I visited a contract perfume filler who still fills by hand. They want one enclosed machine that fills perfume bottles and closes them, tended by one person. Other small perfume houses ask for the same, so plan on 20 machines a year. It is a middle-priced product: sound, but no pharmaceutical showpiece.

**The bottle.** 100 mL glass, oval, 66 x 60 mm, 107 mm high, with a 15 mm crimp neck (FEA 15), up to 0.5 kg filled. It gets a crimp-on atomiser with a dip tube, then a 23 mm trim collar. Later bottles will be up to 20 mm taller or shorter, and some will have screw caps.

**What they need**
- At least 35 bottles a minute, one shift, 2,000 hours a year.
- The same visible level in every bottle, within 2 mm, although the glass varies inside.
- Perfume is mostly ethanol. Vapour must be drawn off, and equipment in the vapour space must suit it (ATEX). If the machine's own stock leaks, it must stay inside.
- Between scents, the filling parts that touch perfume come out for cleaning with hand tools.
- No hand can reach moving parts in production (ISO 13857). A jam must not wreck the machine.

**Where it stands**
- Bottles arrive and leave at the front, where the attendant is. Neighbouring conveyors run 955 mm above the floor.
- Everything fits in a space 1.8 m wide, 3.7 m deep and 2.8 m high, and weighs no more than 1,100 kg.
- Supply: 400 V three-phase, 2.5 kW, and air at 6 bar. Perfume comes by hose from the ceiling.

**Our side.** We are a general machine builder. We and our suppliers can machine, weld, cut and fold sheet, cast, mould, print and work plastics, and we buy from the usual drive, pneumatic and electrical catalogues.

# The design

**A bottle every 1.7 seconds**

Thirty-five a minute allows 1.71 s a bottle. I design for 40 a minute, a cycle of 1.5 s. Each bottle needs twelve stops: enter, blow out, three fills, place the atomiser, seat it, screw or crimp, place the collar, press it, leave. Screwing and crimping each have a stop.

The load cases are the dial's start with full bottles, the lift of all heads, the collar press at full air (bore 40 at 6 bar: 750 N) and the crimp (bore 80: 3 kN).

**A ring of sixteen pockets**

Twelve stops in a line at 125 mm take 1.5 m, and finished bottles come out at the far end from the attendant. A dial brings them back to the front, so I take the dial.

Bottles ride in acetal pucks, 80 x 90 mm, which spare the glass and let another bottle use the same lanes. Sixteen pockets on a radius of 320 mm lie 125 mm apart. Twenty would crowd the heads to 100 mm apart and leave eight pockets idle; with sixteen, four stay free.

**Filling to a level**

A metering piston gives equal volumes, which show as unequal levels in uneven glass. I fill by vacuum instead. A sprung bell seals the mouth, perfume enters through a needle, and a suction tube round it takes the surplus. The tube's tip, 32 mm below the mouth, sets the level.

At 40 a minute each head draws for about 0.56 s, from 141 to 275 degrees of the main shaft. Three heads have 1.67 s for 100 mL, or 60 mL/s. I estimate 68 mL/s, still to be tested. Each suction valve vents its bottle before the head rises, so the vacuum does not lift the glass.

**One shaft times dial and heads**

An air cylinder could lift the heads, but a late one would meet a moving dial. I put a lift cam on the shaft of a bought barrel cam indexer, so the order is mechanical. The dial steps in 120 degrees (0.5 s). When it stops, the heads are 25 mm down and the bells are still 5 mm above the mouths.

- **Dial.** Pucks with 0.5 kg bottles, the aluminium plate and its fittings make about 2.7 kg m². At 8.7 rad/s² that needs 23 N m. The indexer is rated 250 N m; a ball clutch lets go at 60 N m and trips a switch.
- **Lift.** The heads weigh an estimated 74 kg. They come down by weight and a return spring of about 8 N/mm, so the motor cannot force them onto a jam. Halfway up, the load is 0.73 + 1.02 = 1.75 kN. At 74 mm per radian the shaft needs 130 N m, about 63 N m as a root mean square. The 0.75 kW worm gear motor gives 125 N m continuously and 250 N m at peak.
- **Column.** The collar press puts 750 N at 320 mm, or 240 N m, on the 40 mm column: 38 MPa. Its two dry bushes, 665 mm apart, take 360 N each, 0.23 MPa on the liner. A stay rod stops the plate turning.

Down, weight and spring hold about 1.45 kN. Both presses at full air, the bells and the crimp head push up with about 1.35 kN. That margin is thin, so the collar press is regulated to about 450 N.

**Closing the neck**

Four collet jaws close under the glass bead when a bronze ring slides over their backs. The crimp force stays inside the tool. The crimp and screw heads float 12 mm on springs, so they find each bottle's height. Bronze anvils 0.3 mm under the dial back up crimp and press.

The 200 W screw spindle gives 2.9 N m and runs up to 600 rpm. Five turns take 0.5 s, which is all the time the heads are down at 35 a minute, so caps with long threads will run slower. One closing head works at a time; the other is raised in its clamp.

The ejector's 125 mm at 300 mm/s takes 0.42 s each way, within the dwell of 1 s. The collar press needs 0.32 s for its 48 mm at 150 mm/s, within the 0.44 s that the heads are down, and draws back as they rise.

**Feeding from outside**

Bowls for atomisers and collars stand outside the cabinet, so nobody opens a guard to refill them. Chutes slope at 35 degrees to shuttles that release one part at a time. Funnel halves guide the dip tube into the neck.

Two side-flexing chains carry the pucks. Eleven loaded pucks and the chain drag about 50 N, or 1.2 N m at the sprocket, against 19 N m from each lane motor.

**Keeping ethanol and sparks apart**

A sealed deck and a welded wall divide the drive and electrical bay from the wet space; a filter fan blows clean air into that bay. Valve islands, sensors, pumps and the screw motor in the wet space are ATEX units. A roof fan extracts from above, and a 50 mm hose from just over the floor, where heavy vapour lies. Spills drip from the deck's open edge into a pan of about 25 L; the tank holds 22.7 L brim-full.

Cables pass the deck in sealed glands. The signal trunk, the servo cable and the air hoses loop from the roof to the head plate with slack for the 70 mm stroke, and each suction hose hangs in its own loop. Door switches and three stop buttons cut the drives and dump the air.

**Made twenty a year**

Twenty a year pays for no moulds or dies. The frame is sawn stainless tube, TIG welded, with rivet nuts where the wall is too thin for a thread. Panels are laser cut and left flat; fascia, covers and control box are also folded. Dial, table and head plate are routed from aluminium plate; round parts are turned; the funnels are printed. Toughened glass cannot be drilled later, so its holes are ordered wider than the glass is thick. Indexer, gear motors, clutch, cylinders, chains, bowls, valves and electrics are bought.

**Building and cleaning**

The order is frame, deck, indexer, table, dial, feeders, column and rocker, heads, electrics and tank, control frame, lanes, then panels, bowls and doors. Heads are set over bottles standing in the dial.

For cleaning, one set screw each frees a needle and a stem, which pull down out of their block on O-rings. The tank has a drain valve and a loose lid.

**Check against the brief**

Three needs below still ask for design changes that are not in the model: it has the open-sided lane tunnel and the swinging side doors, and it lacks the sprung link and its switch. Later bottles also need feeder parts that are not drawn yet.

- **35 a minute:** the drives allow 40; filling speed is to be tested.
- **One person:** not shown; the time to load and unload 35 bottles a minute, return their pucks and refill the bowls is to be worked out.
- **Level within 2 mm:** to be tested.
- **Bottle, atomiser, collar, 0.5 kg:** met by layout: the puck's nest is 70 x 61 mm for 66 x 60 mm of glass, collet and collar feeder are sized for FEA 15 and 23 mm, and the dial's 23 N m includes full bottles; crimp quality is to be tested.
- **20 mm taller or shorter:** heads slide in their clamps and feeders move 50 mm each way, which is enough travel; but a dip tube 20 mm longer would hang 10 mm into the funnel while still in the shuttle. It needs gripper fingers 20 mm longer and the feeder 40 mm up, then a test. A new shape needs new pucks.
- **Screw caps:** the screw head is there, but the atomiser feeder's hole is 17.3 mm; wider caps need their own feeder plate, shuttle and bowl tooling. Speed on long threads is to be tested.
- **2,000 hours a year:** 4.8 million lifts; the life of spring, cam and column liners, which slide about 670 km a year, is to be worked out and tested.
- **Ethanol:** the pan holds the tank's whole contents. The extraction's air flow and the ATEX zones are to be worked out, and the flow then measured.
- **Cleaning:** met by layout. Needles, stems, bells and seals come out first. Rinsing blocks, hoses, valves and jar in place would miss the brief, so the cleaning plan takes them out too, with hand tools: blocks leave with their rods, and the rest unscrews or pulls off. A rod drops 225 mm to leave clamp and head plate, and its block then still hangs 93 mm over the empty pucks. That lengthens the change of scent.
- **Reach to moving parts:** missed at the front. The lane tunnel is open-sided and the heads are nearer than ISO 13857 asks. Before release the tunnel needs closed sides, a floor without a gap at the deck, and a mouth with one slot for each lane, at most 120 mm wide and at least 850 mm from dial, heads and the puck that the ejector pushes out. That puck comes to 131 mm behind the cabinet's front, so the mouth must stand at least 719 mm before it, where the tunnel reaches 610 mm. How the control box, its conduit and the parts tray move out with it is to be worked out.
- **Jam:** missed on the way up, where the motor drives the heads without a clutch; otherwise clutch and falling heads limit the force. Before release it needs a sprung link between rocker and column that gives way above the normal load and trips a switch, which must stop the shaft before the dial steps with needles still in the bottles; its setting and its room under the column are to be worked out. To be tested.
- **Front access, 955 mm:** met; both lanes end at the front and carry the pucks at 955 mm.
- **Space:** missed with the side doors open; met with the doors shut, at 1.61 m wide, 3.36 m deep and 2.49 m high with bowls, lanes and fan, against 1.8, 3.7 and 2.8 m. Open side doors swing about 0.55 m out from the cabinet and need free floor beyond the 1.8 m. Question to the buyer before release: is that floor free? If not, the heads need another way in, from front or rear: sliding doors would still leave only 1.8 - 1.61 = 0.19 m to stand in.
- **1,100 kg:** estimated at 800 to 920 kg; to be weighed.
- **Supply:** main motor 750 W, lanes 360 W, spindle 200 W, 24 V supply 180 W, pump and fan 180 W: 1.67 kW rated. At 75% efficiency that draws 2.2 kW, within 2.5 kW. Air forces are worked at 6 bar. The perfume hose joins a ball valve on the roof.
- **Middle price:** not costed; parts and hours are to be priced before release.

design.py (build123d, millimetres) builds the pieces and their assembly, and ends with product, the parts list, where each made piece names the folder of its shop programs. Part 1 of 8:

FILE: design.py
"""Rotary perfume filling and closing monobloc: a 16-pocket dial and a cam-lifted head plate in a glazed stainless cabinet, with two puck lanes."""

import math

from build123d import *


# Standard threads: pitch, clearance hole, key size, socket head, button head, hexagon, hexagon's height, nut's height
METRIC = {
    3: (0.5, 3.4, 2.5, 5.5, 5.7, 5.5, 2, 2.4),
    4: (0.7, 4.5, 3, 7, 7.6, 7, 2.8, 3.2),
    5: (0.8, 5.5, 4, 8.5, 9.5, 8, 3.5, 4.7),
    6: (1, 6.6, 5, 10, 10.5, 10, 4, 5.2),
    8: (1.25, 9, 6, 13, 14, 13, 5.3, 6.8),
    10: (1.5, 11, 8, 16, 17.5, 16, 6.4, 8.4),
    12: (1.75, 13.5, 10, 18, 21, 18, 7.5, 10.8),
    16: (2, 17.5, 14, 24, 28, 24, 10, 14.8),
}
G18, G18_PITCH = 9.73, 0.907  # G1/8 port to ISO 228
G18_RING, G12_RING = (10, 14, 1), (21, 26, 1.5)  # sealing rings to DIN 7603: bore, outside, thickness
STUD_RELIEF = 4
RIVET_NUT = {5: (7, 12, 5.5), 6: (9, 14, 6.5)}  # hole, length, thread's length
PITCH = {G18: G18_PITCH, **{d: row[0] for d, row in METRIC.items()}}
CLEAR = {d: row[1] for d, row in METRIC.items()}
UP, DOWN, RIGHT, LEFT, BACK, FRONT = (0, 0, 1), (0, 0, -1), (1, 0, 0), (-1, 0, 0), (0, 1, 0), (0, -1, 0)
STANDING, HANGING = (Align.CENTER, Align.CENTER, Align.MIN), (Align.CENTER, Align.CENTER, Align.MAX)
CUT = Mode.SUBTRACT

# Cabinet
WIDTH, HEIGHT = 1220, 2050  # square in plan, its front at y = 0
Z_BASE, Z_SILL, Z_RAIL, Z_FRAME, Z_DECK, Z_EAVE = 120, 150, 730, 770, 785, 1905
POST, MULLION, STILE, TUBE_R = 60, 30, 40, 4
TUBE_WALL, THIN_WALL = 3, 2  # the thicker tube carries the feet, the deck, the rocker and the brackets
HALF = WIDTH / 2
BAY = HALF - POST  # half the opening between two posts
STILE_X, MULLION_X = (-230, 382), (-290, 252)
X_WALL = STILE_X[0] - STILE / 2  # the wet bay lies left of this
CROSS_Y = (230, 913)  # cross rails
FOOT_X, FOOT_BOSS, FOOT_HEIGHT = 490, 25, 35
PLATE_POST_X, PLATE_SCREW_Z = (-130, 470), (200, 680)
DECK_SCREW_Y = (110, 440, 780, 1110)
FASCIA_T, FASCIA_PROUD, FASCIA_LIP, ROOF_SCREW_PITCH, ROOF_SCREW_AT, ROOF = 2, 5, 65, 700, 565, 1160
TAB_T, TAB_W, TAB_HOLE, TAB_L = 5, 30, 22, 34
HINGE_Z, FRONT_HINGE_Z = (245, 1012.5, 1780), (900, 1780)
HINGE_HOLE, HINGE_PITCH, HINGE_LEAF, HINGE_H, HINGE_T = 22, 36, 32, 60, 8
STRAP_SCREW_Z = (866, 1196)
ROOF_BEAM = (50, 12, WIDTH - 10)
POST_SLEEVE, BAR_SLEEVE, LID_SPACER = (25, 3), (10, 1.5), (10, 2)  # tube and wall; they take the screws' pull

# Dial and stations; angles run clockwise from the front
DIAL_X, DIAL_Y, POCKETS, STATION_R, Z_TRACK = 100, 610, 16, 320, 955
STEP = 360 / POCKETS
BLOW, FILLS, ATOMISER_AT, SEAT, SCREW, CRIMP, COLLAR_AT, PRESS, EXIT = 1, (2, 3, 4), 6, 7, 8, 10, 11, 12, 15

# Barrel cam indexer
SHAFT_D, SHAFT_Z, SHAFT_OFFSET = 30, 600, 126
INDEXER, INDEXER_BOLTS, INDEX_ANGLE = 330, 280, 120
ROLLER_CIRCLE, INDEX_ROLLER, BARREL_ROOT, BARREL_R = 128, 22, 48, 70
Z_TURRET, TURRET_D, TURRET_BOLTS, HUB_BORE, SOCKET_D, Z_SOCKET = 795, 220, 99, 130, 99, 725
KEY_W, KEY_H, KEY_SEAT, KEY_RISE = 8, 7, 4, 3.3  # DIN 6885 for a shaft of 30
MOTOR_KEY, MOTOR_KEY_X, SHAFT_END = 90, 256, 355
CAM_SEAT, CAM_KEY, CAM_KEY_SEAT, CAM_HUB, CAM_L = 40, (12, 8, 63), 5, 64, 70  # DIN 6885 for a shaft of 40
TURRET_SPIGOT, FIXED_HUB, INDEXER_DOWELS = 150, 140, 145
DIAMOND_SHANK, DIAMOND_HEAD, DIAMOND_LAND = (6, 12), (9.8, 16.5), (2, 30)  # diameters and lengths; a land's width and its flanks' angle
HUB_SLOT = 9  # radial: the spigot centres the dial hub, and its dowel only turns it
CLUTCH_H, CLUTCH_SCREW_AT, TRIP_RING, TRIP_SWITCH_AT, TRIP_SWITCH_SCREWS = 45, 15, (270, 31, 3), 120, 34  # the ring's diameter, height and thickness

# Head lift: disc cam, rocker and column
LIFT, LOWER_ANGLES, RAISE_ANGLES = 70, (85, 170), (275, 360)
CAM_X, CAM_T, FOLLOWER_D, FOLLOWER_W, FOLLOWER_STUD = -155, 22, 35, 18, 32.5
PILLOW_X, PILLOW_H, PILLOW_BOLTS, PILLOW_FOOT = (-190, 210), 42.9, 121, 17  # UCP206
ROCKER_Y, ROCKER_Z, ROCKER_X, ROCKER_D, JOURNAL_L = CROSS_Y[1] - POST / 2 - PILLOW_H, 400, (-210, 236), 50, 45
CAM_ARM, LIFT_ARM, ARM_T, ARM_HUB, ARM_END = 200, 230, 20, 80, 48
ARM_X = (CAM_X + CAM_T + 1, DIAL_X + 34)
SWING = math.degrees(math.asin(LIFT / 2 / LIFT_ARM))
COLUMN_D, COLUMN_FOOT_D, COLUMN_FOOT_H, Z_COLUMN_TOP = 40, 64, 15, 1585
Z_COLUMN = ROCKER_Z + LIFT / 2 + FOLLOWER_D / 2 + COLUMN_FOOT_H
Z_CASE, SPRING_POCKET = SHAFT_Z + BARREL_R - 35, (70, 80)  # the indexer's underside; the lower step of its hub's bore, which guides the return spring
Z_SPRING_SEAT, LIFT_SPRING = Z_CASE + SPRING_POCKET[1], (7.5, 62, 26, 410)  # wire, outside, coils, free length

# Worm gear motors: centre distance, flange, bolt square, bolt, flange's thickness, neck, width, motor's diameter and length, bore, key's width and rise
MAIN_MOTOR = (63, 165, 130, 10, 12, 40, 103, 156, 300, SHAFT_D, KEY_W, KEY_RISE)
LANE_MOTOR = (40, 90, 70.7, 6, 7, 30, 71, 122, 200, 20, 6, 2.8)
ENCODER_SCREWS = 76

# Table, dial and centre tube
DECK_X, DECK_Y = (X_WALL - 12, HALF - 38), (POST + 0.5, WIDTH - POST - 0.5)  # the open left edge drips into the floor pan
Z_TABLE, TABLE_T, TABLE_R, TABLE_HOLE, PILLAR_D, PILLAR_AT = 925, 20, 445, 210, 40, (1, 3, 6, 9, 11, 14)
DIAL_R, DIAL_T, DIAL_BORE, HUB_D, HUB_BOLTS = 365, 15, 140, 176, 79
POCKET_T, POCKET_RING_R, POCKET_SCREWS, SEGMENTS, SEGMENT_GAP = 10, 240, 257, 4, 0.6
LIMITER_D, LIMITER_BORE, LIMITER_RIM, LIMITER_RIM_T = 10, 6.1, 16, 2  # steel sleeves take the screws' pull off the polyethylene
GUIDE_R, GUIDE_H, GUIDE_START, GUIDE_ARC, GUIDE_SCREWS, GUIDE_RAMP = (370, 400), 40, 22, 105, (8, 52.5, 97), (3, 8)
COLLAR_D, COLLAR_H, COLLAR_SCREWS = 265, 22, 122
Z_HUB, TABLE_DOWEL_AT, RIM, DECK_SCREW_IN = Z_TURRET + CLUTCH_H, (5.5, 12.5), (6, 30), 18
TUBE_D, TUBE_BORE, BUSH_D, BUSH_L, BUSH_FLANGE, Z_GUIDE = 100, 80, 81, 50, 6, 1440
TUBE_BOLTS, TUBE_FLANGE_T, LINER, WIPER = 60, 10, (44, 40), (50, 5)
ANVIL_D, ANVIL_GAP = 50, 0.3
STAY_ANGLE, STAY_R, STAY_D, STAY_ROD, Z_STAY = 23.5, 425, 35, 20, (1440, 1880)  # the lowered stay block leaves 35 over the shoulder; ISO 13854 asks 25 for a finger
Z_EJECTOR, EJECTOR_R, EJECTOR_CLAMP, EJECTOR_BOLTS, PUSHER_L = 995, 70, (170, 50), 150, 19
POCKET_CELLS, CELL_BRACKET = ((-50, 0), (-85, 39)), (20, 5)  # one looks at the puck in the entry pocket, one at its bottle

# Pucks and bottles
PUCK_W, PUCK_L, PUCK_H, PUCK_FLOOR, PUCK_GAP, PUCK_R = 80, 90, 62, 8, 42, 8
NEST_DEPTH, NEST_R, PUCK_HOLE, PUCK_HOLE_AT = 61, 35.5, (6, 3), (-27, 35)  # the nest follows the bottle's oval
BOTTLE = ((0, 22, 20), (8, 29, 27), (25, 33, 30), (50, 31, 28), (72, 25, 22), (86, 15, 14), (93, 7, 7))  # height, half width, half depth
BOTTLE_H, BOTTLE_WALL, NECK_D, BEAD_D, BEAD_H, MOUTH_D = 107, 7, 13, 15, 7, 10  # crimp neck FEA 15
FERRULE_D, FERRULE_TOP, TRIM_D, TRIM_TOP, TRIM_SKIRT = 16.3, 2.5, 23, 4, 13
Z_MOUTH = Z_TRACK + PUCK_FLOOR + BOTTLE_H

# Compact air cylinders to ISO 21287: body, length, bolt square, bolt, rod, rod's stand-out, rod's thread, stroke
EJECT_CYLINDER = (47, 169, 32.5, 6, 12, 7, 8, 125)
SEAT_CYLINDER = (35.5, 87, 22, 5, 10, 6, 6, 50)
PRESS_CYLINDER = (56, 95, 38, 6, 12, 7, 8, 50)
CRIMP_CYLINDER = (96, 64, 72, 10, 20, 10, 12, 10)
PORT_FROM_END, SMALL_PORT = 9, (5, 6)  # the smallest cylinder has M5 ports, nearer to its ends
INDEXED = INDEX_ANGLE + 20  # the main shaft's angle at which pucks may go in and out

# Head plate, drawn up
Z_PLATE, PLATE_T, PLATE_R, LOBE_W, LOBE_END, PLATE_BOLTS = 1600, 25, 285, 50, 30, 50
HEADS = (BLOW, *FILLS, SEAT, SCREW, CRIMP, PRESS)
HOSE_WAYS, HOSE_WAY_R, HOSE_WAY_D = (3, 5, 7.5, 10, 12, 14.2), 200, 80
CLAMP_W, CLAMP_OUT, CLAMP_IN, CLAMP_H, CLAMP_SLIT, PINCH_Y, PINCH_Z, CLAMP_BOLTS = 44, 35, 45, 75, 2, -24, (12, 63), (11, 31)
ROD_D, ROD_L, Z_ROD, ROD_STUD, ROD_PORT_Z = 25, 400, 1425, 22, 12
ROD_COLLAR, Z_NOZZLE_COLLAR = (45, 15), 1515
ROD_SPOT, TAIL_HEX, FEED_BORE = (20, 2.5), 14, 6  # the spot face gives the sealing ring a flat seat
STAY_BLOCK, STAY_BOLTS, STAY_BUSH, STAY_FLANGE = 55, 38, 23, (30, 1.5)
ISLAND, ISLAND_AT, FEEDER_ISLAND_AT, ISLAND_BOLTS = (190, 76, 66), (-45, -165), (-100, 1108), 150

# Blow and fill nozzles
NOZZLE_BLOCK, NOZZLE_BLOCK_H, VACUUM_PORT_Z, ROD_SOCKET, SOCKET_L = 45, 90, 40, 18, 15
Z_BELL, BELL_D, BELL_H, BELL_BORE, BELL_GUIDE, BELL_TRAVEL, BELL_SPRING = 1273, 64, 161, 27, 40, 25, (1.6, 23, 9, 100)
STEM_D, STEM_BORE, STEM_HEAD, SUCTION_TUBE, NEEDLE, BRAZE_GAP = 14, 7.7, (20, 6), (8, 0.5), (6, 0.5), 0.03
PLUG_L, PLUG_SEALS, SEAL_GROOVE, SCREW_GROOVE, SCREEN_L = 30, (4, 26), (11.6, 2), (12, 5.2), 3  # stem and needle plug into the block, and pull out for cleaning
BORE_LEAD_IN, BORE_RELIEF, BORE_RAMP, BORE_BLEND = 0.8, 0.5, 20, 0.5  # depths a side, degrees and edge radius: the plugs' O-rings meet no sharp edge (ISO 3601-2)
NOSE_THREAD, NOSE_H, NOSE_SPIGOT, NOSE_RELIEF, SCREEN_VANE = 36, 12, 10, (20, 1), 0.15
SEAL_D, SEAL_BORE, SEAL_T, SEAL_GAP, SEAL_POCKET = 25, 9.4, 6, 5.4, 30  # the mouth seal fills 78% of its pocket, and stays clear of the suction tube
SEAL_WASHER, WASHER_RIM, WASHER_BORE, TUBE_SEAL_GROOVE = 6, 1.5, 8.4, (10.7, 2)  # for an O-ring 8 x 1.5
TUBE_LEAD_IN = (0.25, 0.9)  # a side and along: it leads the suction tube through the washer's O-ring
NOSE_BORE, NOSE_MOUTH, NOSE_CONE = 16, 40, 8  # the neck is centred before the suction tube enters it
SUCTION_VALVE, VALVE_VENT = (25, 34), (10, 20)  # the vent filter's diameter, and its reach from the axis
Z_BLOCK = Z_ROD - NOZZLE_BLOCK_H
Z_STEM = Z_BELL - BELL_GUIDE
Z_SEAL = Z_BELL - BELL_H + NOSE_SPIGOT
Z_SUCTION, Z_NEEDLE = (Z_SEAL - 14, Z_STEM + 10), (Z_SEAL - 22, Z_ROD - SOCKET_L + 1)  # the suction tube's tip sets the level, at 100 mL
Z_PLUGS = (Z_BLOCK, Z_NEEDLE[1] - PLUG_L)  # the stem's and the needle's
PLUG_SCREW_Z, PORT_DRILL = [z - Z_BLOCK + PLUG_L / 2 for z in Z_PLUGS], 8.8
CROSS_HOLES = ((PLUG_SCREW_Z[0], 5), (VACUUM_PORT_Z, PORT_DRILL), (PLUG_SCREW_Z[1], 5))  # in the block's bore: height and diameter

# Closing heads
ADAPTOR_T, ADAPTOR_RECESS, PUNCH_D, OVERTRAVEL = 25, 8, 32, 2  # stroke to spare for a short bottle
FLOAT_D, FLOAT_FLOOR, FLOAT_L, FLOAT_PIN, FLOAT_TRAVEL, FLOAT_USED, FLOAT_SPRING, FLOAT_FITTED, PARKED = 40, 10, 123, 90, 12, 4, (3, 23, 10, 71), 60, 30
Z_FLOAT_ROD = Z_ROD + FLOAT_FLOOR + FLOAT_FITTED
FLOAT_JOURNAL = (ROD_D - 0.05, 70)
CRIMP_HOUSING_L, SLEEVE_D, SLEEVE_BORE, SLEEVE_THREAD, Z_PIN = 100, 44, 32, (40, 1.5, 26), 1262  # the thread, its pitch and its length
COLLET_L, COLLET_BORE, COLLET_SLIT, COLLET_WINDOW, JAW_L, FINGER_L, LEAF_T = 146, 25, 3, 12, 29, 110, 0.6
CRIMP_D, CRIMP_HEIGHT, LIP_H, JAW_TRAVEL, CORE_BORE = 14.3, 9.85, 3, 1.9, 13  # for FEA 15: neck and skirt; ferrule, bead and skirt, less the gasket's squeeze
JAW_R, JAW_TAPER, JAW_CONE, JAW_BLANK = 18, 14, 18, (20.2, 15.8)  # a jaw's back: radius at the tip, degrees a side, height; its turned radii at both ends
JAW_SWING = math.degrees(JAW_TRAVEL / (FINGER_L - LIP_H))
JAW_OFFSET = FINGER_L * math.radians(JAW_SWING)  # each back's axis lies so far out, so that the four close to one cone
RING_D, RING_H, RING_CONE, RING_TAPER, RING_PLAY, RING_FLATS, LOCK_NUT = 50, 23, 8, JAW_TAPER - round(JAW_SWING), 2, 46, (58, 9)  # KM8 to DIN 981
CORE_D, CORE_TOP, CORE_STUD, HOLDER_FOOT, HOLDER_THREAD = 19, 88, 28, 100, 22
Z_CORE = Z_MOUTH + FERRULE_TOP + LIFT - FLOAT_USED
Z_COLLET = Z_CORE - CRIMP_HEIGHT - LIP_H
Z_RING = Z_COLLET + CRIMP_CYLINDER[7]
Z_SLEEVE = Z_RING + RING_CONE + RING_PLAY
YOKE_T, YOKE_W, YOKE_H, YOKE_BACK, SERVO_PILOT, SERVO_BOLTS, SERVO_SHAFT = 8, 70, 230, 66, 50, 49.5, 14
Z_CHUCK, CHUCK_L, LINER_D, LINER_T = 1138, 52, 26, 10
Z_CYLINDER = Z_ROD - ADAPTOR_T
SLEEVE_L = Z_CYLINDER - CRIMP_CYLINDER[1] - CRIMP_CYLINDER[5] - Z_SLEEVE
PRESS_STROKE = PRESS_CYLINDER[7] - OVERTRAVEL  # the work stops the punch, not the cylinder's end
SEAT_PUNCH_L, PUNCH_L = [Z_CYLINDER - size[1] - size[5] - PRESS_STROKE - LIFT - Z_MOUTH - top for size, top in ((SEAT_CYLINDER, FERRULE_TOP), (PRESS_CYLINDER, TRIM_TOP))]

# Feeders: a bowl outside the guards, a chute, and a shuttle that takes one part at a time to a hole over the bottle
Z_FEEDERS, FEEDER_T, FEEDER_TURNS, FED_D, DROP_PLAY, PUMP_SLOT = (1190, 1103), 6, (180, 90), (FERRULE_D, TRIM_D), 1, 8.4  # each pair: atomisers, collars
FEEDER_POST_AT, FEEDER_POST_R, FEEDER_ARM, FEEDER_RANGE = -0.3, 422, (64, 10, 30), 50  # feeder and bowl are set up or down so far for another bottle
SHUTTLE_STROKE, SHUTTLE_X, SHUTTLE_W, SHUTTLE_H, SHUTTLE_PLAY, SHUTTLE_ROD_Z = 25, (8, 64), 31, 18, 0.3, 10
SHUTTLE_ROOM, SHUTTLE_WALL, SHUTTLE_FRAME_T, FEEDER_NOSE, FEEDER_PORT_Z = (-18, 68), 8, 20, (12, 1.25, 12), (-5.5, -61.5)  # the nose's thread, pitch and length
CHUTE_W, CHUTE_H, CHUTE_T, CHUTE_SLOPE, CHUTE_L, CHUTE_STEP = 30, 20, 3, 35, (470, 285), 0.3  # parts slide up to a friction of 0.7, and step down onto the plate
CHUTE_CELL_AT, CHUTE_CELL_Z, CHUTE_CELL_PITCH = (CHUTE_L[0] / 2, 170), 6.5, 0.5  # level with the ferrules, which touch
CHUTE_WINDOW, WINDOW_OVER, WINDOW_UNDER, TUBE_SLOT = (70, 20), 120, (185, 80), (14, 125)  # the window's width and corners; heights count from the chute's floor at the shutter
SHUTTER_T, SHUTTER_LAP, SHUTTER_CLEAR, BRIDGE, BRIDGE_SCREWS = 3, 15, 48, (52, 14, 5), 30
BOWL_STRAP_Z, BOWL_SCREW_Z, STRAP_SLOT, WASHER_M6 = (-255, 185), (1126, 1356), 7, (6.4, 12, 1.6)
BOWL_D, BOWL_H, BOWL_BASE, BOWL_FEET, BOWL_OUT, BOWL_OUTLET, BOWL_GAP = 320, 250, 220, 130, 200, 170, 4  # the outlet lies BOWL_H over the feet and BOWL_OUTLET beside the axis
SHELF, SHELF_SLOT, SHELF_DROP = (345, 180, 26, 3), (265, 30), 217
BOWL_GLAND, BOWL_GLAND_AT = (16, 6, 22), (120, 640)  # thread, bore and hexagon
COLLAR_CELL_OFF, Z_COLLAR_CELL, CELL_LUG = 33, Z_MOUTH + 3, (20, 5)  # it looks just over the ferrule: a collar stands 7.5 nearer than the bare stem
PHOTOCELL, LENS_UP, QUEUE_LENS_UP = (20, 32, 14), 6, 17  # the lenses' heights over the screws
GRIPPER, GRIPPER_X, GRIPPER_SCREWS, GRIPPER_EAR, GRIPPER_PORT_Z, GRIPPER_FINGER = (24, 60, 62), 42, 76, 6.5, (-20, -40), (20, 18, 30)
FUNNEL_STROKE, FUNNEL_W, FUNNEL_H, FUNNEL_CONE, FUNNEL_SCREWS, FUNNEL_RECESS = 11, 20, 19, (32, 8, 14), 11, 8  # the cone's mouth, throat and depth
FRAME_Y = (-SHUTTLE_PLAY - SHUTTLE_WALL, SHUTTLE_W + SHUTTLE_PLAY + SHUTTLE_WALL)
NOTCH_Y = [d / 2 - 0.1 for d in FED_D]  # the queue's next part stays just outside the shuttle

# Puck lanes; s runs along a lane from its idler at the dial
IDLER_OUT, OUTFEED_AT = 98, (171, 198)
SLANT, BEND, BEND_R, BED_L, LONG_BED_L, BED_GAP = 544, 18, 500, 750, 1150, 50
SKEW = BEND - STEP / 2  # each pocket is turned so far, and so lies in line with the infeed lane
EJECTOR_X = STATION_R * math.sin(math.radians(SKEW))
EJECTED = EJECTOR_R + EJECT_CYLINDER[1] + EJECT_CYLINDER[5] + PUSHER_L + EJECT_CYLINDER[7] + PUCK_L / 2 - STATION_R * math.cos(math.radians(SKEW))
S_STRAIGHT = SLANT + math.radians(BEND) * BEND_R
LANE_END = {True: S_STRAIGHT + LONG_BED_L + BED_GAP, False: 2 * (BED_L + BED_GAP)}  # the far ends
DRIVE_S = {True: LANE_END[True] - 400, False: LANE_END[False]}  # each sprocket pulls the loaded run: the infeed's from its return run, the outfeed's from its end
CHAIN_W, CHAIN_PITCH, SLAT_T, SPINE_W, SPINE_T, SPROCKET_TEETH, WHEEL_R = 82.5, 12.7, 4, 40, 6, 12, 24
CHAIN_R = WHEEL_R + SPINE_T + SLAT_T
Z_AXLE = Z_TRACK - CHAIN_R
Z_DRIVE, SNUB, SAG_R = {True: 850, False: Z_AXLE}, CHAIN_R + WHEEL_R, 380  # two snub idlers wrap the infeed's chain half round its sprocket, and its slack hangs behind them
CHEEK_S, Z_CHEEK, GUARD_FLANGE, GUARD_SCREW_S = DRIVE_S[True] - 95, 780, 24, (DRIVE_S[True] + 80, LANE_END[True] + 20)
COVER_EDGE, COVER_FLANGE, COVER_SCREW_S, COVER_SCREWS, END_STOP, END_STOP_S, END_STOP_SCREWS = 16, (50, 58), 68, 28, (20, 30, 92), 95, 60  # s counts from a lane's end
BED_W, BED_CHANNEL, Z_BED, Z_LIP, SIDE_T, Z_SIDE, Z_NOSE, NOSE_L, TAIL_L = 98, 84, 920, 968, 3, 875, 951, 25, 110
SIDE = BED_W / 2 + SIDE_T
Z_BED_SCREW, BENT_BED_SCREWS, BED_SCREWS = 941, (110, 290, 470), (166, 246, 650)
LONG_BED_SCREWS = (*BED_SCREWS, LONG_BED_L - 100)
PAD_L, PAD_SCREWS, Z_PAD_SCREW, PAD_FROM_END, PAD_MIDDLE, PAD_INNER, PAD_RECESS = 60, 36, 881, 130, 1040, 80, 6
Z_SLOT, SLOT_W, SLOTS = 908, 9, {True: ((130, 495), (712, 778), (828, 912)), False: ((130, 460), (536, 792))}
SLOT_BLOCK, BLOCK_HOLES, BLOCK_S, CLIP_W, CLIP_LIP, CLIP_BOLT_OUT = (20, 30), 15, {True: (520, 812), False: (822,)}, 20, 7, 13
STRIP_S, Z_STRIP, SPLICE_S, SPLICE_L, SPLICE_SCREWS, Z_SPLICE = (60, 982), 932, 950, 64, 26, (878, 930)
BRACKET_S, BRACKET_SCREW_Z, Z_RAIL_SCREW, BRACKET_T, SENSOR_S = (130, 745, 1400), (898, 914), 992, 20, 498
GUIDE_RAIL, GUIDE_RAIL_S = (8, 25), (70, 1560)
TRAY_Y, TRAY_SCREW_Y, Z_TRAY, Z_TRAY_SCREW, SHEET_T = (-1160, -640), (-1050, -700), 930, 911, 1.5
DEAD_PLATE, LEG_D, LANE_FOOT_T, LANE_FOOT_SCREWS = (-40, -16), 35, 8, 34
LANE_SHAFT, LANE_KEY = 20, 28
TAKE_UP, JACK_LUG, JACK_OUT, JACK_FROM_END, Z_JACK = (-5, 20), (20, 12, 8), 5.5, 51, 900  # the outfeed's shaft slides in slots, and a screw on each side tightens the chain
CHAIN_TAB, RETURN_GUIDE_S, RETURN_GUIDE_SCREWS, RETURN_LIP = (46, 2), (300, 850), (340, 500, 810), 10
UNIT_SIDE, UNIT_BOLTS, UNIT_FLANGE, UNIT_HUB, UNIT_H, UNIT_RING, UNIT_GRUB = 86, 64, 12, 25.5, 33.3, 28.2, 29  # UCF204
GUIDE_PIN, GUIDE_PIN_OUT, LEAD_IN = (6, 14), 75, 40
LANE_PUCKS, FEED = (140, 275, 410, 542, 705, 872, 1002, 1132, 1262, 1392), 106
CUP_AT, COLLARS_AT = (-50, -745), ((70, -705), (78, -745), (44, -778), (50, -808), (84, -826), (58, -900), (66, -930))

# Panels and panes: the opening's left, right, bottom and top on its face, the thickness, and the screws' heights
RECESS, JOINT_GAP, PANEL_T, PANE_T, DOOR_T = 2, 2, 2, 6, 8
PANEL_SCREW_Z, PANE_SCREW_Z, Z_COVER, COVER_T = (262, 645), (868, 1320, 1800), 1274, 6
LOW, HIGH = (Z_SILL, Z_RAIL, PANEL_T, PANEL_SCREW_Z), (Z_FRAME, Z_EAVE, PANE_T, PANE_SCREW_Z)
SHEETS = {
    "Bay panel": (-BAY, X_WALL, *LOW),
    "Switch panel": (STILE_X[0] + STILE / 2, STILE_X[1] - STILE / 2, *LOW),
    "Corner panel": (STILE_X[1] + STILE / 2, BAY, *LOW),
    "Side panel": (-BAY, BAY, *LOW),
    "Rear panel": (-BAY, -STILE_X[0] - STILE / 2, *LOW),
    "Left pane": (-BAY, MULLION_X[0] - MULLION / 2, *HIGH),
    "Middle pane": (MULLION_X[0] + MULLION / 2, MULLION_X[1] - MULLION / 2, Z_COVER + COVER_T, Z_EAVE, PANE_T, (1385, PANE_SCREW_Z[-1])),
    "Collar pane": (MULLION / 2, BAY, *HIGH[:3], (PANE_SCREW_Z[0], 1450, PANE_SCREW_Z[-1])),
    "Atomiser pane": (MULLION / 2, BAY, *HIGH),
}
ISOLATOR_AT, VENT_AT, VENT, VENT_CUT, VENT_SCREWS, MAINS_AT = (-88, 453), (268, 289), 125, 92, 106, (-450, 300)
FEEDER_STOP_AT, OUTLET_AT, OUTLET_SLOT, OUTLET_PITCH, PANEL_STUD_AT = (440, 1620), (-350, 620), (200, 6), 14, (300, 200)
PANEL_HOLE = 22.3  # for 22 mm operators, IEC 60947-5-1
LOCK_U, LOCK_Z, LOCK_SCREWS, DOOR_STOP_U, Z_DOOR_SWITCH, STRIKE_IN, Z_STRIKE, STRIKE_SCREWS = 45, 1095, 56, 40, 1074, 84, 1875, 40
KNOB_IN, Z_KNOB, MAGNET, STRIKE_T, SIDE_SWITCH_U = 33, 1400, (25, 7), 8, -200
DOOR_HOLE, PANE_HOLE, GLASS_BUSH, GLASS_WASHER = 10, 12, 8, (18, 1)  # EN 12150: wider than the glass is thick, and two thicknesses from its edge
X_BAY_WALL, DRIP_LIP = X_WALL + TUBE_R, 30  # the wall is seal-welded all round, and the deck's lip drips 17 inside the pan
PAN_X, PAN_H, BASE_SHEET_LAP = (14 - HALF, X_BAY_WALL), 70, 20

# Control frame and box
REACH, Z_TRAY_RAIL, Z_BAR, STRAP_T, COVER_TAB_X = 610, 780, 1290, 15, (-265, 227)
BOX_X, BOX_W, BOX_H, BOX_D, BOX_FLANGE_T, BOX_RIM, LID_D, LID_SCREW_IN = 50, 310, 320, 120, 5, 22, 22, 12
GASKET_T, GASKET_GAP, BOX_BAR, BOX_BOLT_X = 6, 4, (20, 8, 280), (-120, 10, 120)
SCREEN_AT, SCREEN, SCREEN_CUT, SCREEN_SCREWS = (5, 32), (212, 156), (192, 138), (202, 100)
BUTTON_X, STOP_X, BUTTON_Y, LEGEND_T, STOP_DISC = (-110, -58, -6), 80, -112, 0.5, 90
SOCKET_AT, CONDUIT_AT, RATING_PLATE = (-78, -80), (-65, -70), (100, 88)
LID_EDGE_SCREWS = (122, 107, -114)
BOX_TERMINALS_AT, BOX_TERMINAL_SCREWS, GLAND = (75, -100), 70, 25
SHEET_GROMMET, DECK_GLAND = (22, 30, PANEL_T), (40, 27, 46, 28)  # bore, hole and wall; thread, bore, hexagon and height

# Vacuum jar, tank and roof
JAR_AT, JAR_D, JAR_GLASS, JAR_WALL, JAR_DISC, JAR_SEAL, JAR_GAP = (-440, 300), 158, 148, 5, 26, 2, 1.6
Z_JAR, JAR_GLASSES, TRAP_D, TRAP_H, TRAP_SCREWS, TRAP_PORT_Z, JAR_PORTS = 1438, (105, 155), 84, 142, 32, -95, (22, 62, 100)
Z_JAR_RING = Z_JAR + JAR_DISC + 2 * JAR_GAP + JAR_GLASSES[0]
Z_JAR_LID = Z_JAR_RING + JAR_DISC + 2 * JAR_GAP + JAR_GLASSES[1]
JAR_RING_BORE, JAR_LID_PORT, TRAP_BORE, LONG_THREAD, HANGER_D, ROD_SEAL_D = 110, 45, 44, 19.5, 50, 30
JAR_SPOT, TRAP_SPOT = (20, 1), (32, 3.5)  # spot faces for the sealing rings
Z_BEAM = HEIGHT - FASCIA_T - ROOF_BEAM[1]
G12, G12_PITCH = 20.96, 1.814  # G1/2 port to ISO 228
TANK_AT, TANK_D, TANK_H, TANK_FOOT_D, TANK_FOOT_T, TANK_LID_T, TANK_LEG, TANK_LEG_R, TANK_PORT_R = (-425, 640), 280, 380, 290, 8, 12, (25, 130), 125, 85
TANK_FEEDS, TANK_INLETS, TANK_PROBE, DIP_TUBE, LID_PIN, PROBE_L = (-10, 30, 70), (-100, 160), 110, (12, 1), (6, 20), 70
TANK_LID_D, LID_GASKET, LID_GAP = 292, (275, 3), 2  # the gasket's bore and thickness; the lid's weight squeezes it by a third
PUMP_AT, PUMP_SCREWS, PUMP_PORTS, PIPE_WALL = (475, 150), 124, ((20, -25, 135), (20, 25, 135)), 2
DUCT_AT, DUCT_D, DUCT_H, RISER_AT, INLET_AT, Z_INLET, AIR_UNIT_AT, AIR_UNIT_SCREWS, AIR_WAY_AT = (50, 300), 160, 300, (160, 300), (50, 100), 62, (330, 560), 110, (440, 470)
INLET_NECK, FEED_VALVE_AT, FEED_TAIL, VENT_BAR, VENT_TAILS, DUCT_FAN = 26, 13, (-42, 0, -32), (30, 8, 180), 70, (200, 110, 30)
SPIGOT_D, SPIGOT_L, LOW_SPIGOT_AT, ROOF_SPIGOT_AT, BRANCH_Z = 50, 80, (1100, 235), (-515, 1115), 90  # a hose draws the heavy vapour off just over the pan
STAND_AT, STAND, STAND_H, STAND_SCREWS, STAND_BAR, STAND_BAR_Z = (535, 435), (20, 70), 715, 44, (8, 40, 440), (490, 610)

# Electrical plate: each module's rail, its middle along x, and its width, height and depth
BOARD_X, BOARD_Z, RAIL_X, RAIL_Z_AT, RAIL_SCREW_X = (-160, 500), (170, 710), (-110, 460), (560, 370), (-95, 445)
MODULES = {
    "Breaker": (0, (-72,), 72, 85, 70), "Contactor": (0, (-7, 40), 45, 80, 90), "Safety relay": (0, (98,), 68, 100, 110), "Power supply": (0, (160,), 55, 125, 110),
    "Controller": (0, (265,), 150, 100, 75), "Terminal row": (0, (391,), 100, 55, 45), "Main inverter": (1, (-40,), 75, 145, 130), "Lane inverter": (1, (50, 135), 72, 145, 105),
    "Servo drive": (1, (210,), 50, 145, 130), "Pump starter": (1, (275,), 45, 90, 75),
}
EARTH_AT = (380, 250)
DECK_GLAND_AT = ((78, 110), (330, 100), (290, 160), (505, 1105), (505, 1040))


# ---- Features that many pieces share; each works inside the caller's BuildPart

def on(point, z_dir=UP, x_dir=None):
    """A place at a point, its z along z_dir."""
    return Plane(origin=point, z_dir=z_dir, x_dir=x_dir).location


def grid(xs, ys, z=0):
    return [Pos(x, y, z) for x in xs for y in ys]


def square(pitch, z=0):
    return grid((-pitch / 2, pitch / 2), (-pitch / 2, pitch / 2), z)


def ring(radius, count, z=0, start=0):
    return [Rot(0, 0, start + 360 * k / count) * Pos(radius, 0, z) for k in range(count)]


def within(outer, inner):
    """Each inner place, in each outer one."""
    return [a * b for a in (outer if isinstance(outer, list) else [outer]) for b in (inner if isinstance(inner, list) else [inner])]


def flipped(places):
    return within(places, Rot(180, 0, 0))


def block(x0, x1, y0, y1, z0, z1, mode=Mode.ADD):
    with Locations(((x0 + x1) / 2, (y0 + y1) / 2, (z0 + z1) / 2)):
        Box(abs(x1 - x0), abs(y1 - y0), abs(z1 - z0), mode=mode)


def slab(width, depth, z0, z1, radius, at=(0, 0), mode=Mode.ADD):
    """A rectangle with round corners, from z0 to z1."""
    with BuildSketch(Plane.XY.offset(z0), mode=Mode.PRIVATE) as outline:
        with Locations(at):
            RectangleRounded(width, depth, radius)
    extrude(outline.sketch, z1 - z0, dir=UP, mode=mode)


def boss(d, height, *places):
    """Cylinders that rise from the places."""
    with Locations(*places or [Pos()]):
        Cylinder(d / 2, height, align=STANDING)


def drill(d, depth, *places):
    """Holes that go down from the places."""
    with Locations(*places):
        Cylinder(d / 2, depth, align=HANGING, mode=CUT)


def tap(d, depth, *places):
    """Blind tapped holes: the thread at its major diameter, the core hole two pitches deeper."""
    drill(d, depth, *places)
    drill(round(d - PITCH[d], 1), depth + 2 * PITCH[d], *places)


def spot_face(d, depth, *places):
    """Flat seats on a round face; the places lie on the seats."""
    drill(d, depth + 1, *flipped(list(places)))


def turned(*profile, mode=Mode.ADD):
    """Revolves (radius, z) corners about z."""
    revolve(Face(Wire.make_polygon([(r, 0, z) for r, z in profile])), Axis.Z, mode=mode)


def hexagon(across, z0, z1):
    with BuildSketch(Plane.XY.offset(z0), mode=Mode.PRIVATE) as outline:
        RegularPolygon(across / 2, 6, major_radius=False)
    return Solid.extrude(outline.sketch.face(), (0, 0, z1 - z0))


def prism(corners, height, plane=Plane.XY, mode=Mode.ADD):
    extrude(plane * Face(Wire.make_polygon(corners)), height, dir=plane.z_dir, mode=mode)


def fastener(name):
    """A standard screw, nut, rod or pin, by its name."""
    kind, size = name.split()
    d, length = ([float(v) for v in size.lstrip("M").split("x")] + [0])[:2]
    is_nut = kind in ("ISO4032", "ISO4035")
    _, _, key, socket_head, button_head, across, hex_height, nut_height = METRIC[d]
    r, lead = d / 2, min(0.12 * d, 0.6)
    with BuildPart() as part:
        if kind == "ISO2338":
            turned((0, 0), (0.8 * r, 0), (r, 0.2 * r), (r, length - 0.2 * r), (0.8 * r, length), (0, length))
        elif not is_nut:
            turned((0, 0), (0, -length), (r - lead, -length), (r, lead - length), (r, 0))
        if kind == "ISO4762":
            turned((0, 0), (socket_head / 2, 0), (socket_head / 2, 0.9 * d), (socket_head / 2 - 0.1 * d, d), (0, d))
            add(hexagon(key, 0.45 * d, d), mode=CUT)
        if kind == "ISO7380":
            turned((0, 0), (button_head / 2, 0), (button_head / 2, 0.08 * d), (0.45 * button_head, 0.22 * d), (0.22 * button_head, 0.55 * d), (0, 0.55 * d))
            add(hexagon(METRIC[d][2] * 0.78, 0.2 * d, d), mode=CUT)
        if kind == "ISO4026":
            add(hexagon(d / 2, -0.5 * d, 0), mode=CUT)
        if kind == "ISO4017":
            add(hexagon(across, 0, hex_height))
        if is_nut:
            height = nut_height if kind == "ISO4032" else d / 2
            add(hexagon(across, 0, height))
            drill(d, height, Pos(0, 0, height))
    return part.part


def rivet_nut(d):
    hole, length, thread = RIVET_NUT[d]
    with BuildPart() as nut:
        boss(hole, length, Pos(0, 0, -length))
        drill(d, length, Pos())
        drill(d + 0.6, length - thread, Pos())
    return nut.part


def rivet_holes(name, wall):
    """Thin walls carry their screws in rivet nuts."""
    d, seats = RIVET_SEATS[name]
    drill(RIVET_NUT[d][0], wall, *seats)


# ---- Frame: square tube, TIG welded

def tube(width, depth, length, wall=TUBE_WALL):
    slab(width, depth, 0, length, TUBE_R)
    slab(width - 2 * wall, depth - 2 * wall, 0, length, TUBE_R - wall, mode=CUT)


def hinge_seats(heights, wall=FRONT, toward_door=LEFT):
    """The hinges' screws, in one wall of a post."""
    seat = Vector(wall) * POST / 2 + Vector(toward_door) * (POST / 2 + 1 - HINGE_HOLE)
    return [on(seat + (0, 0, z - Z_BASE + dz), wall) for z in heights for dz in (-HINGE_PITCH / 2, HINGE_PITCH / 2)]


def make_left_post():
    with BuildPart() as post:
        tube(POST, POST, Z_EAVE - Z_BASE, THIN_WALL)
        rivet_holes("Left post", THIN_WALL)
    return post.part


def make_door_post():
    with BuildPart() as post:
        tube(POST, POST, Z_EAVE - Z_BASE, THIN_WALL)
        rivet_holes("Door post", THIN_WALL)
    return post.part


def make_rear_post():
    with BuildPart() as post:
        tube(POST, POST, Z_EAVE - Z_BASE, THIN_WALL)
        rivet_holes("Rear post", THIN_WALL)
    return post.part


def make_sill():
    with BuildPart() as sill:
        tube(POST, Z_SILL - Z_BASE, 2 * BAY)
    return sill.part


def make_foot_rail():
    height = Z_SILL - Z_BASE
    with BuildPart() as rail:
        tube(POST, height, 2 * BAY)
        drill(FOOT_BOSS, height, *[on((0, height / 2, BAY + x), BACK) for x in (-FOOT_X, FOOT_X)])
    return rail.part


def make_foot_boss():
    height, r = Z_SILL - Z_BASE - 2, FOOT_BOSS / 2 - 0.1
    with BuildPart() as plug:
        turned((8, -5), (18, -5), (18, 0), (r, 0), (r, height - 1), (r - 1, height), (8, height))
    return plug.part


def make_waist_rail():
    with BuildPart() as rail:
        tube(POST, Z_FRAME - Z_RAIL, 2 * BAY, THIN_WALL)
    return rail.part


def make_deck_rail():
    with BuildPart() as rail:
        tube(POST, Z_FRAME - Z_RAIL, 2 * BAY)
        rivet_holes("Deck rail", TUBE_WALL)
    return rail.part


def make_cross_rail():
    with BuildPart() as rail:
        tube(POST, Z_FRAME - Z_RAIL, BAY - X_WALL - POST)
    return rail.part


def make_stile():
    with BuildPart() as stile:
        tube(STILE, POST, Z_RAIL - Z_SILL, THIN_WALL)
    return stile.part


def make_plate_post():
    with BuildPart() as post:
        tube(STILE, STILE, Z_RAIL - Z_SILL, THIN_WALL)
        rivet_holes("Plate post", THIN_WALL)
    return post.part


def make_rocker_post():
    with BuildPart() as post:
        tube(POST, POST, Z_RAIL - Z_SILL)
        drill(POST_SLEEVE[0], POST, *[on((0, -POST / 2, ROCKER_Z - Z_SILL + z), FRONT) for z in (-PILLOW_BOLTS / 2, PILLOW_BOLTS / 2)])
    return post.part


def pipe(d, wall, length):
    with BuildPart() as piece:
        boss(d, length)
        drill(d - 2 * wall, length, Pos(0, 0, length))
    return piece.part


def make_post_sleeve():
    return pipe(*POST_SLEEVE, POST)


def make_mullion():
    with BuildPart() as mullion:
        tube(MULLION, MULLION, Z_EAVE - Z_FRAME)
        rivet_holes("Mullion", TUBE_WALL)
    return mullion.part


def make_side_mullion():
    with BuildPart() as mullion:
        tube(MULLION, MULLION, Z_EAVE - Z_FRAME)
        rivet_holes("Side mullion", TUBE_WALL)
    return mullion.part


def folded(corners, thickness, length, plane, bend=1):
    """A sheet folded along the corners of its outside; bend is the radius inside, in thicknesses."""
    outside = Wire.make_polygon(corners, close=False)
    outside = outside.fillet_2d((bend + 1) * thickness, [v for v in outside.vertices() if any((Vector(v) - Vector(c)).length < 1e-6 for c in corners[1:-1])])
    ends = [(Vector(b) - Vector(a)).normalized() for a, b in zip(corners, corners[1:])]
    inward = [Vector(-e.Y, e.X) * thickness for e in ends]
    inner = [Vector(c) + (inward[k - 1] if k else Vector()) + (inward[k] if k < len(inward) else Vector()) for k, c in enumerate(corners)]
    inside = Wire.make_polygon(inner, close=False)
    inside = inside.fillet_2d(bend * thickness, [v for v in inside.vertices() if any((Vector(v) - c).length < 1e-6 for c in inner[1:-1])])
    section = Face(Wire([*outside.edges(), *inside.edges(), Edge.make_line(corners[0], inner[0]), Edge.make_line(corners[-1], inner[-1])]))
    extrude(plane * section, length, dir=plane.z_dir)


def make_fascia():
    """One side of the crown: a channel whose lips are mitred."""
    t, high, out = FASCIA_T, HEIGHT - Z_EAVE, HALF + FASCIA_PROUD
    start = out - 2 * t - 0.2
    with BuildPart() as fascia:
        folded([(FASCIA_LIP, high), (0, high), (0, 0), (FASCIA_LIP, 0)], t, 2 * (out - t), Plane.YZ.offset(t - out))
        for s in (-1, 1):
            for z in (0, high - 2 * t):
                prism([(s * out, 0), (s * start, 0), (s * start, 2 * t), (s * (start + 2 * t - FASCIA_LIP), FASCIA_LIP), (s * out, FASCIA_LIP)], 2 * t, Plane.XY.offset(z), CUT)
        rivet_holes("Fascia", t)
    return fascia.part


def make_roof_beam():
    """Carries the vacuum jar."""
    wide, thick, length = ROOF_BEAM
    with BuildPart() as beam:
        block(-wide / 2, wide / 2, -thick, 0, 0, length)
        drill(CLEAR[10], thick, on((0, 0, JAR_AT[1] - HALF + length / 2), BACK))
    return beam.part


def make_tab():
    """Welded to a tube at -x; a panel is screwed to its face."""
    with BuildPart() as tab:
        block(-TAB_HOLE, TAB_L - TAB_HOLE, -TAB_W / 2, TAB_W / 2, -TAB_T, 0)
        fillet(tab.edges().filter_by(Axis.Z).group_by(Axis.X)[-1], 6)
        drill(5, TAB_T, Pos())
    return tab.part

def make_foot():
    """Levelling foot M16 x 100 on a base of 80."""
    with BuildPart() as foot:
        turned((0, -FOOT_HEIGHT), (40, -FOOT_HEIGHT), (40, -30), (15, -17), (10, -9), (8, -9), (8, 99), (7, 100), (0, 100))
        add(hexagon(24, -9, 0))
    return foot.part


# ---- Main drive

def modified_sine(t):
    t = min(max(t, 0), 1)
    if t < 1 / 8 or t > 7 / 8:
        return (4 * (t > 0.5) + math.pi * t - math.sin(4 * math.pi * t) / 4) / (4 + math.pi)
    return (2 + math.pi * t - 9 / 4 * math.sin(math.pi / 3 + 4 * math.pi * t / 3)) / (4 + math.pi)


def rib_flank(angle, radius, side):
    """Where the barrel cam's rib ends along its shaft, beside the roller on that side."""
    limits = []
    for shaft in (angle + k / 2 for k in range(-50, 51)):
        roller = math.radians(STEP * (modified_sine(shaft / INDEX_ANGLE) + modified_sine((shaft + 360) / INDEX_ANGLE) - 1 + side / 2))
        off = SHAFT_OFFSET + radius * math.sin(math.radians(angle - shaft)) - ROLLER_CIRCLE * math.cos(roller)
        play = 0.6 if (shaft + 15) % 360 < INDEX_ANGLE + 30 else 0.1  # close in dwell, relieved in the step
        if (room := (INDEX_ROLLER / 2 + play) ** 2 - off**2) > 0:
            limits.append(side * ROLLER_CIRCLE * math.sin(roller) - math.sqrt(room))
    return side * min(limits)


def key_seat(length, width, depth, place):
    with BuildSketch(Plane(place), mode=Mode.PRIVATE) as seat:
        SlotOverall(length, width)
    extrude(seat.sketch, -depth, mode=CUT)


def make_indexer_cam():
    """The main shaft with its barrel cam, along x: one step in a third of a turn, then dwell."""
    radii = (BARREL_ROOT - 1, (BARREL_ROOT + BARREL_R) / 2, BARREL_R)
    sections = []
    for angle in range(-330, 91, 5):
        corners = [(rib_flank(angle, r, -1), r) for r in radii] + [(rib_flank(angle, r, 1), r) for r in radii[::-1]]
        sections.append(Wire.make_polygon([(x, r * math.sin(math.radians(angle)), r * math.cos(math.radians(angle))) for x, r in corners]))
    start = CAM_X - DIAL_X + 1  # short of the lift cam's face, so that the washer draws the cam against the shoulder
    shoulder = CAM_X - DIAL_X + CAM_L
    with BuildPart() as cam:
        boss(2 * BARREL_ROOT, 136, Pos(-68) * ALONG_X)
        add(Solid.make_loft(sections))
        boss(SHAFT_D - 0.01, INDEXER / 2 + 150, ALONG_X)
        boss(CAM_SEAT, INDEXER / 2 - start, Pos(start) * ALONG_X)
        boss(CAM_SEAT + 10, -INDEXER / 2 - 2 - shoulder, Pos(shoulder) * ALONG_X)
        boss(12, SHAFT_END, ALONG_X)  # for the encoder
        key_seat(CAM_KEY[2], CAM_KEY[0], CAM_KEY_SEAT, Pos(shoulder - CAM_L / 2, 0, CAM_SEAT / 2))
        key_seat(MOTOR_KEY, KEY_W, KEY_SEAT, Pos(MOTOR_KEY_X, 0, SHAFT_D / 2))
        drill(10, 25, on((start, 0, 0), LEFT))
    return cam.part


def make_indexer_turret():
    under, bore, spigot = SHAFT_Z + BARREL_R + 3, FIXED_HUB / 2 + 0.2, TURRET_SPIGOT / 2 - 0.02
    with BuildPart() as turret:
        turned((bore, under), (144, under), (144, under + 28), (TURRET_D / 2, under + 28), (TURRET_D / 2, Z_TURRET), (spigot, Z_TURRET), (spigot, Z_TURRET + 4), (bore, Z_TURRET + 4))
        boss(INDEX_ROLLER, 22, *ring(ROLLER_CIRCLE, POCKETS, under - 22, STEP / 2))
        drill(8, 20, *ring(TURRET_BOLTS, 6, Z_TURRET, CLUTCH_SCREW_AT))
        drill(8, 12, *ring(TURRET_BOLTS, 1, Z_TURRET, CLUTCH_SCREW_AT + 30))
    return turret.part


def make_overload_clutch():
    (ring_d, ring_z, ring_t), r, spigot, bore = TRIP_RING, TURRET_D / 2, HUB_BORE / 2 - 0.02, TURRET_SPIGOT / 2
    with BuildPart() as clutch:
        turned((bore, 0), (r, 0), (r, ring_z), (ring_d / 2, ring_z), (ring_d / 2, ring_z + ring_t), (r, ring_z + ring_t), (r, CLUTCH_H), (spigot, CLUTCH_H), (spigot, CLUTCH_H + 4), (60, CLUTCH_H + 4), (60, 25), (bore, 25))
        drill(CLEAR[8], CLUTCH_H, *ring(TURRET_BOLTS, 6, CLUTCH_H, CLUTCH_SCREW_AT))
        drill(14, 15, *ring(TURRET_BOLTS, 6, CLUTCH_H, CLUTCH_SCREW_AT))
        drill(8.02, 14, *flipped(ring(TURRET_BOLTS, 1, 0, CLUTCH_SCREW_AT + 30)))
        drill(8, 20, *ring(TURRET_BOLTS, 6, CLUTCH_H))
        drill(8, 12, *ring(TURRET_BOLTS, 1, CLUTCH_H, 30))
    return clutch.part


def make_trip_switch():
    with BuildPart() as switch:
        slab(TRIP_SWITCH_SCREWS + 14, 20, 0, 6, 3)
        slab(20, 20, 6, 50, 2)
        drill(CLEAR[5], 6, *ring(TRIP_SWITCH_SCREWS / 2, 2, 6))
    return switch.part


def make_indexer_case():
    under, shaft = SHAFT_Z + BARREL_R + 3, Pos(0, SHAFT_OFFSET, SHAFT_Z)
    with BuildPart() as case:
        slab(INDEXER, INDEXER, Z_FRAME - 22, Z_FRAME, 20)
        boss(INDEXER - 10, Z_FRAME - Z_CASE, Pos(0, 0, Z_CASE))
        slab(INDEXER, 172, SHAFT_Z - 85, SHAFT_Z + 85, 8, (0, SHAFT_OFFSET))
        drill(292, 28.4, Pos(0, 0, under + 28.2))
        drill(286, 25, Pos(0, 0, under))
        drill(TURRET_D + 0.4, 80, Pos(0, 0, Z_FRAME))
        boss(FIXED_HUB, Z_TURRET - under + 26, Pos(0, 0, under - 26))  # the fixed hollow hub
        drill(2 * BARREL_R + 4, 136.4, shaft * Pos(68.2) * ALONG_X)
        drill(40.1, INDEXER, shaft * Pos(INDEXER / 2) * ALONG_X)
        drill(SOCKET_D, Z_TURRET - Z_SOCKET + 1, Pos(0, 0, Z_TURRET))
        drill(6, 16, *ring(TUBE_BOLTS, 4, Z_TURRET))
        drill(10.02, 17, *ring(INDEXER_DOWELS, 2, Z_FRAME))
        drill(COLUMN_D + 6, 300, Pos(0, 0, Z_TURRET))
        drill(*SPRING_POCKET, Pos(0, 0, Z_SPRING_SEAT))
        drill(10, 22, *square(INDEXER_BOLTS, Z_FRAME))
        drill(10, 20, *within(shaft * Pos(INDEXER / 2) * ALONG_X, square(MAIN_MOTOR[2])))
    return case.part


def make_diamond_pin():
    """The indexer's second dowel, its head under the deck. Its lands bear only across the line between the two, so their holes' distance may err."""
    (shank, length), (head, height), (land, angle) = DIAMOND_SHANK, DIAMOND_HEAD, DIAMOND_LAND
    r, small = head / 2, shank / 2
    flank = ((land / 2, r), (land / 2 + r * math.tan(math.radians(angle)), 0), (land / 2, -r), (head, -r), (head, r))
    with BuildPart() as pin:
        turned((0, -height), (r - 1, -height), (r, 2 - height), (r, 0), (small, 0), (small, length - 1), (small - 0.5, length), (0, length))
        for side in (1, -1):
            prism([(side * x, y) for x, y in flank], height, Plane.XY.offset(-height), mode=CUT)
    return pin.part


def worm_axis(centres, neck, width):
    return on((-1.35 * centres, -centres, neck + width / 2), LEFT, UP)


def gear_motor_case(centres, flange, bolts, bolt, thick, neck, width, motor, length, bore, *_):
    """A hollow-shaft worm reducer on its flange at z = 0, with its finned motor toward -x."""
    worm = worm_axis(centres, neck, width)
    with BuildPart() as case:
        slab(flange, flange, 0, thick, 10)
        boss(1.5 * centres, neck)
        boss(2.2 * centres, width, Pos(0, 0, neck))
        boss(centres, 2.5 * centres, worm * Pos(0, 0, -2.5 * centres))
        boss(0.77 * motor, 20, worm)
        boss(motor - 20, length - 20, worm * Pos(0, 0, 20))
        with Locations(*within(worm, ring(motor / 2 - 8, 20, 30))):
            Box(14, 4, 0.55 * length, align=STANDING)
        boss(motor, 0.45 * length - 28, worm * Pos(0, 0, 0.55 * length + 28))  # cowl over fan and brake
        with Locations(worm * Pos(motor / 2 + 10, 0, 35)):
            Box(56, 0.6 * motor, 0.6 * motor, align=STANDING)  # terminal box
        drill(bore + 20.2, neck + width, Pos(0, 0, neck + width))
        drill(1.6 * centres + 0.4, width / 3 + 0.2, Pos(0, 0, neck + 2 * width / 3 + 0.1))  # room for the worm wheel
        drill(CLEAR[bolt], thick, *square(bolts, thick))
        drill(4, 12, *ring(ENCODER_SCREWS / 2, 2, neck + width, 90))
    return case.part


def gear_motor_output(centres, flange, bolts, bolt, thick, neck, width, motor, length, bore, key, rise):
    with BuildPart() as output:
        boss(bore + 20, width, Pos(0, 0, neck))
        boss(1.6 * centres, width / 3, Pos(0, 0, neck + width / 3))
        drill(bore, width, Pos(0, 0, neck + width))
        block(-key / 2, key / 2, 0, bore / 2 + rise, neck, neck + width, CUT)
    return output.part


def make_encoder():
    with BuildPart() as encoder:
        slab(30, ENCODER_SCREWS + 14, 0, 2, 6)
        boss(58, 50)
        drill(54, 8, Rot(180, 0, 0))
        drill(12.1, 48, Rot(180, 0, 0))
        drill(CLEAR[4], 2, *ring(ENCODER_SCREWS / 2, 2, 2, 90))
    return encoder.part


def parallel_key(width, height, length):
    with BuildPart() as key:
        with BuildSketch():
            SlotOverall(length, width)
        extrude(amount=height)
    return key.part


def drop(angle):
    """How far the heads are down, from 0 to 1, at an angle of the main shaft."""
    part = lambda a, b: (1 - math.cos(math.pi * min(max((angle - a) / (b - a), 0), 1))) / 2
    return part(*LOWER_ANGLES) - part(*RAISE_ANGLES)


def follower_path(angle):
    """The cam follower's centre, as the lift cam sees it."""
    swing = math.radians(SWING * (1 - 2 * drop(angle)))
    centre = Vector(ROCKER_Y + CAM_ARM * math.sin(swing) - DIAL_Y - SHAFT_OFFSET, ROCKER_Z + CAM_ARM * math.cos(swing) - SHAFT_Z)
    return centre.rotate(Axis.Z, -angle)


def cam_outline():
    """The lift cam's edge, in arcs."""
    points = []
    for angle in (2.5 * k for k in range(144)):
        along = (follower_path((angle + 0.01) % 360) - follower_path((angle - 0.01) % 360)).normalized()
        points.append(follower_path(angle) + Vector(along.Y, -along.X) * (FOLLOWER_D / 2))
    marks = [0, *range(LOWER_ANGLES[0], LOWER_ANGLES[1] + 1, 5), *range(RAISE_ANGLES[0], RAISE_ANGLES[1] + 1, 5)]
    return Face(Wire([Edge.make_three_point_arc(points[a * 2 // 5], points[(a + b) // 5], points[b * 2 // 5 % 144]) for a, b in zip(marks, marks[1:])]))


def make_lift_cam():
    with BuildPart() as cam:
        extrude(cam_outline(), CAM_T, dir=UP)
        boss(CAM_HUB, CAM_L)
        drill(CAM_SEAT + 0.01, CAM_L, Pos(0, 0, CAM_L))
        block(-CAM_KEY[0] / 2, CAM_KEY[0] / 2, 0, CAM_SEAT / 2 + KEY_RISE, 0, CAM_L, CUT)
    return cam.part


def make_cam_washer():
    with BuildPart() as washer:
        boss(CAM_SEAT + 15, 5)
        drill(CLEAR[10], 5, Pos(0, 0, 5))
    return washer.part
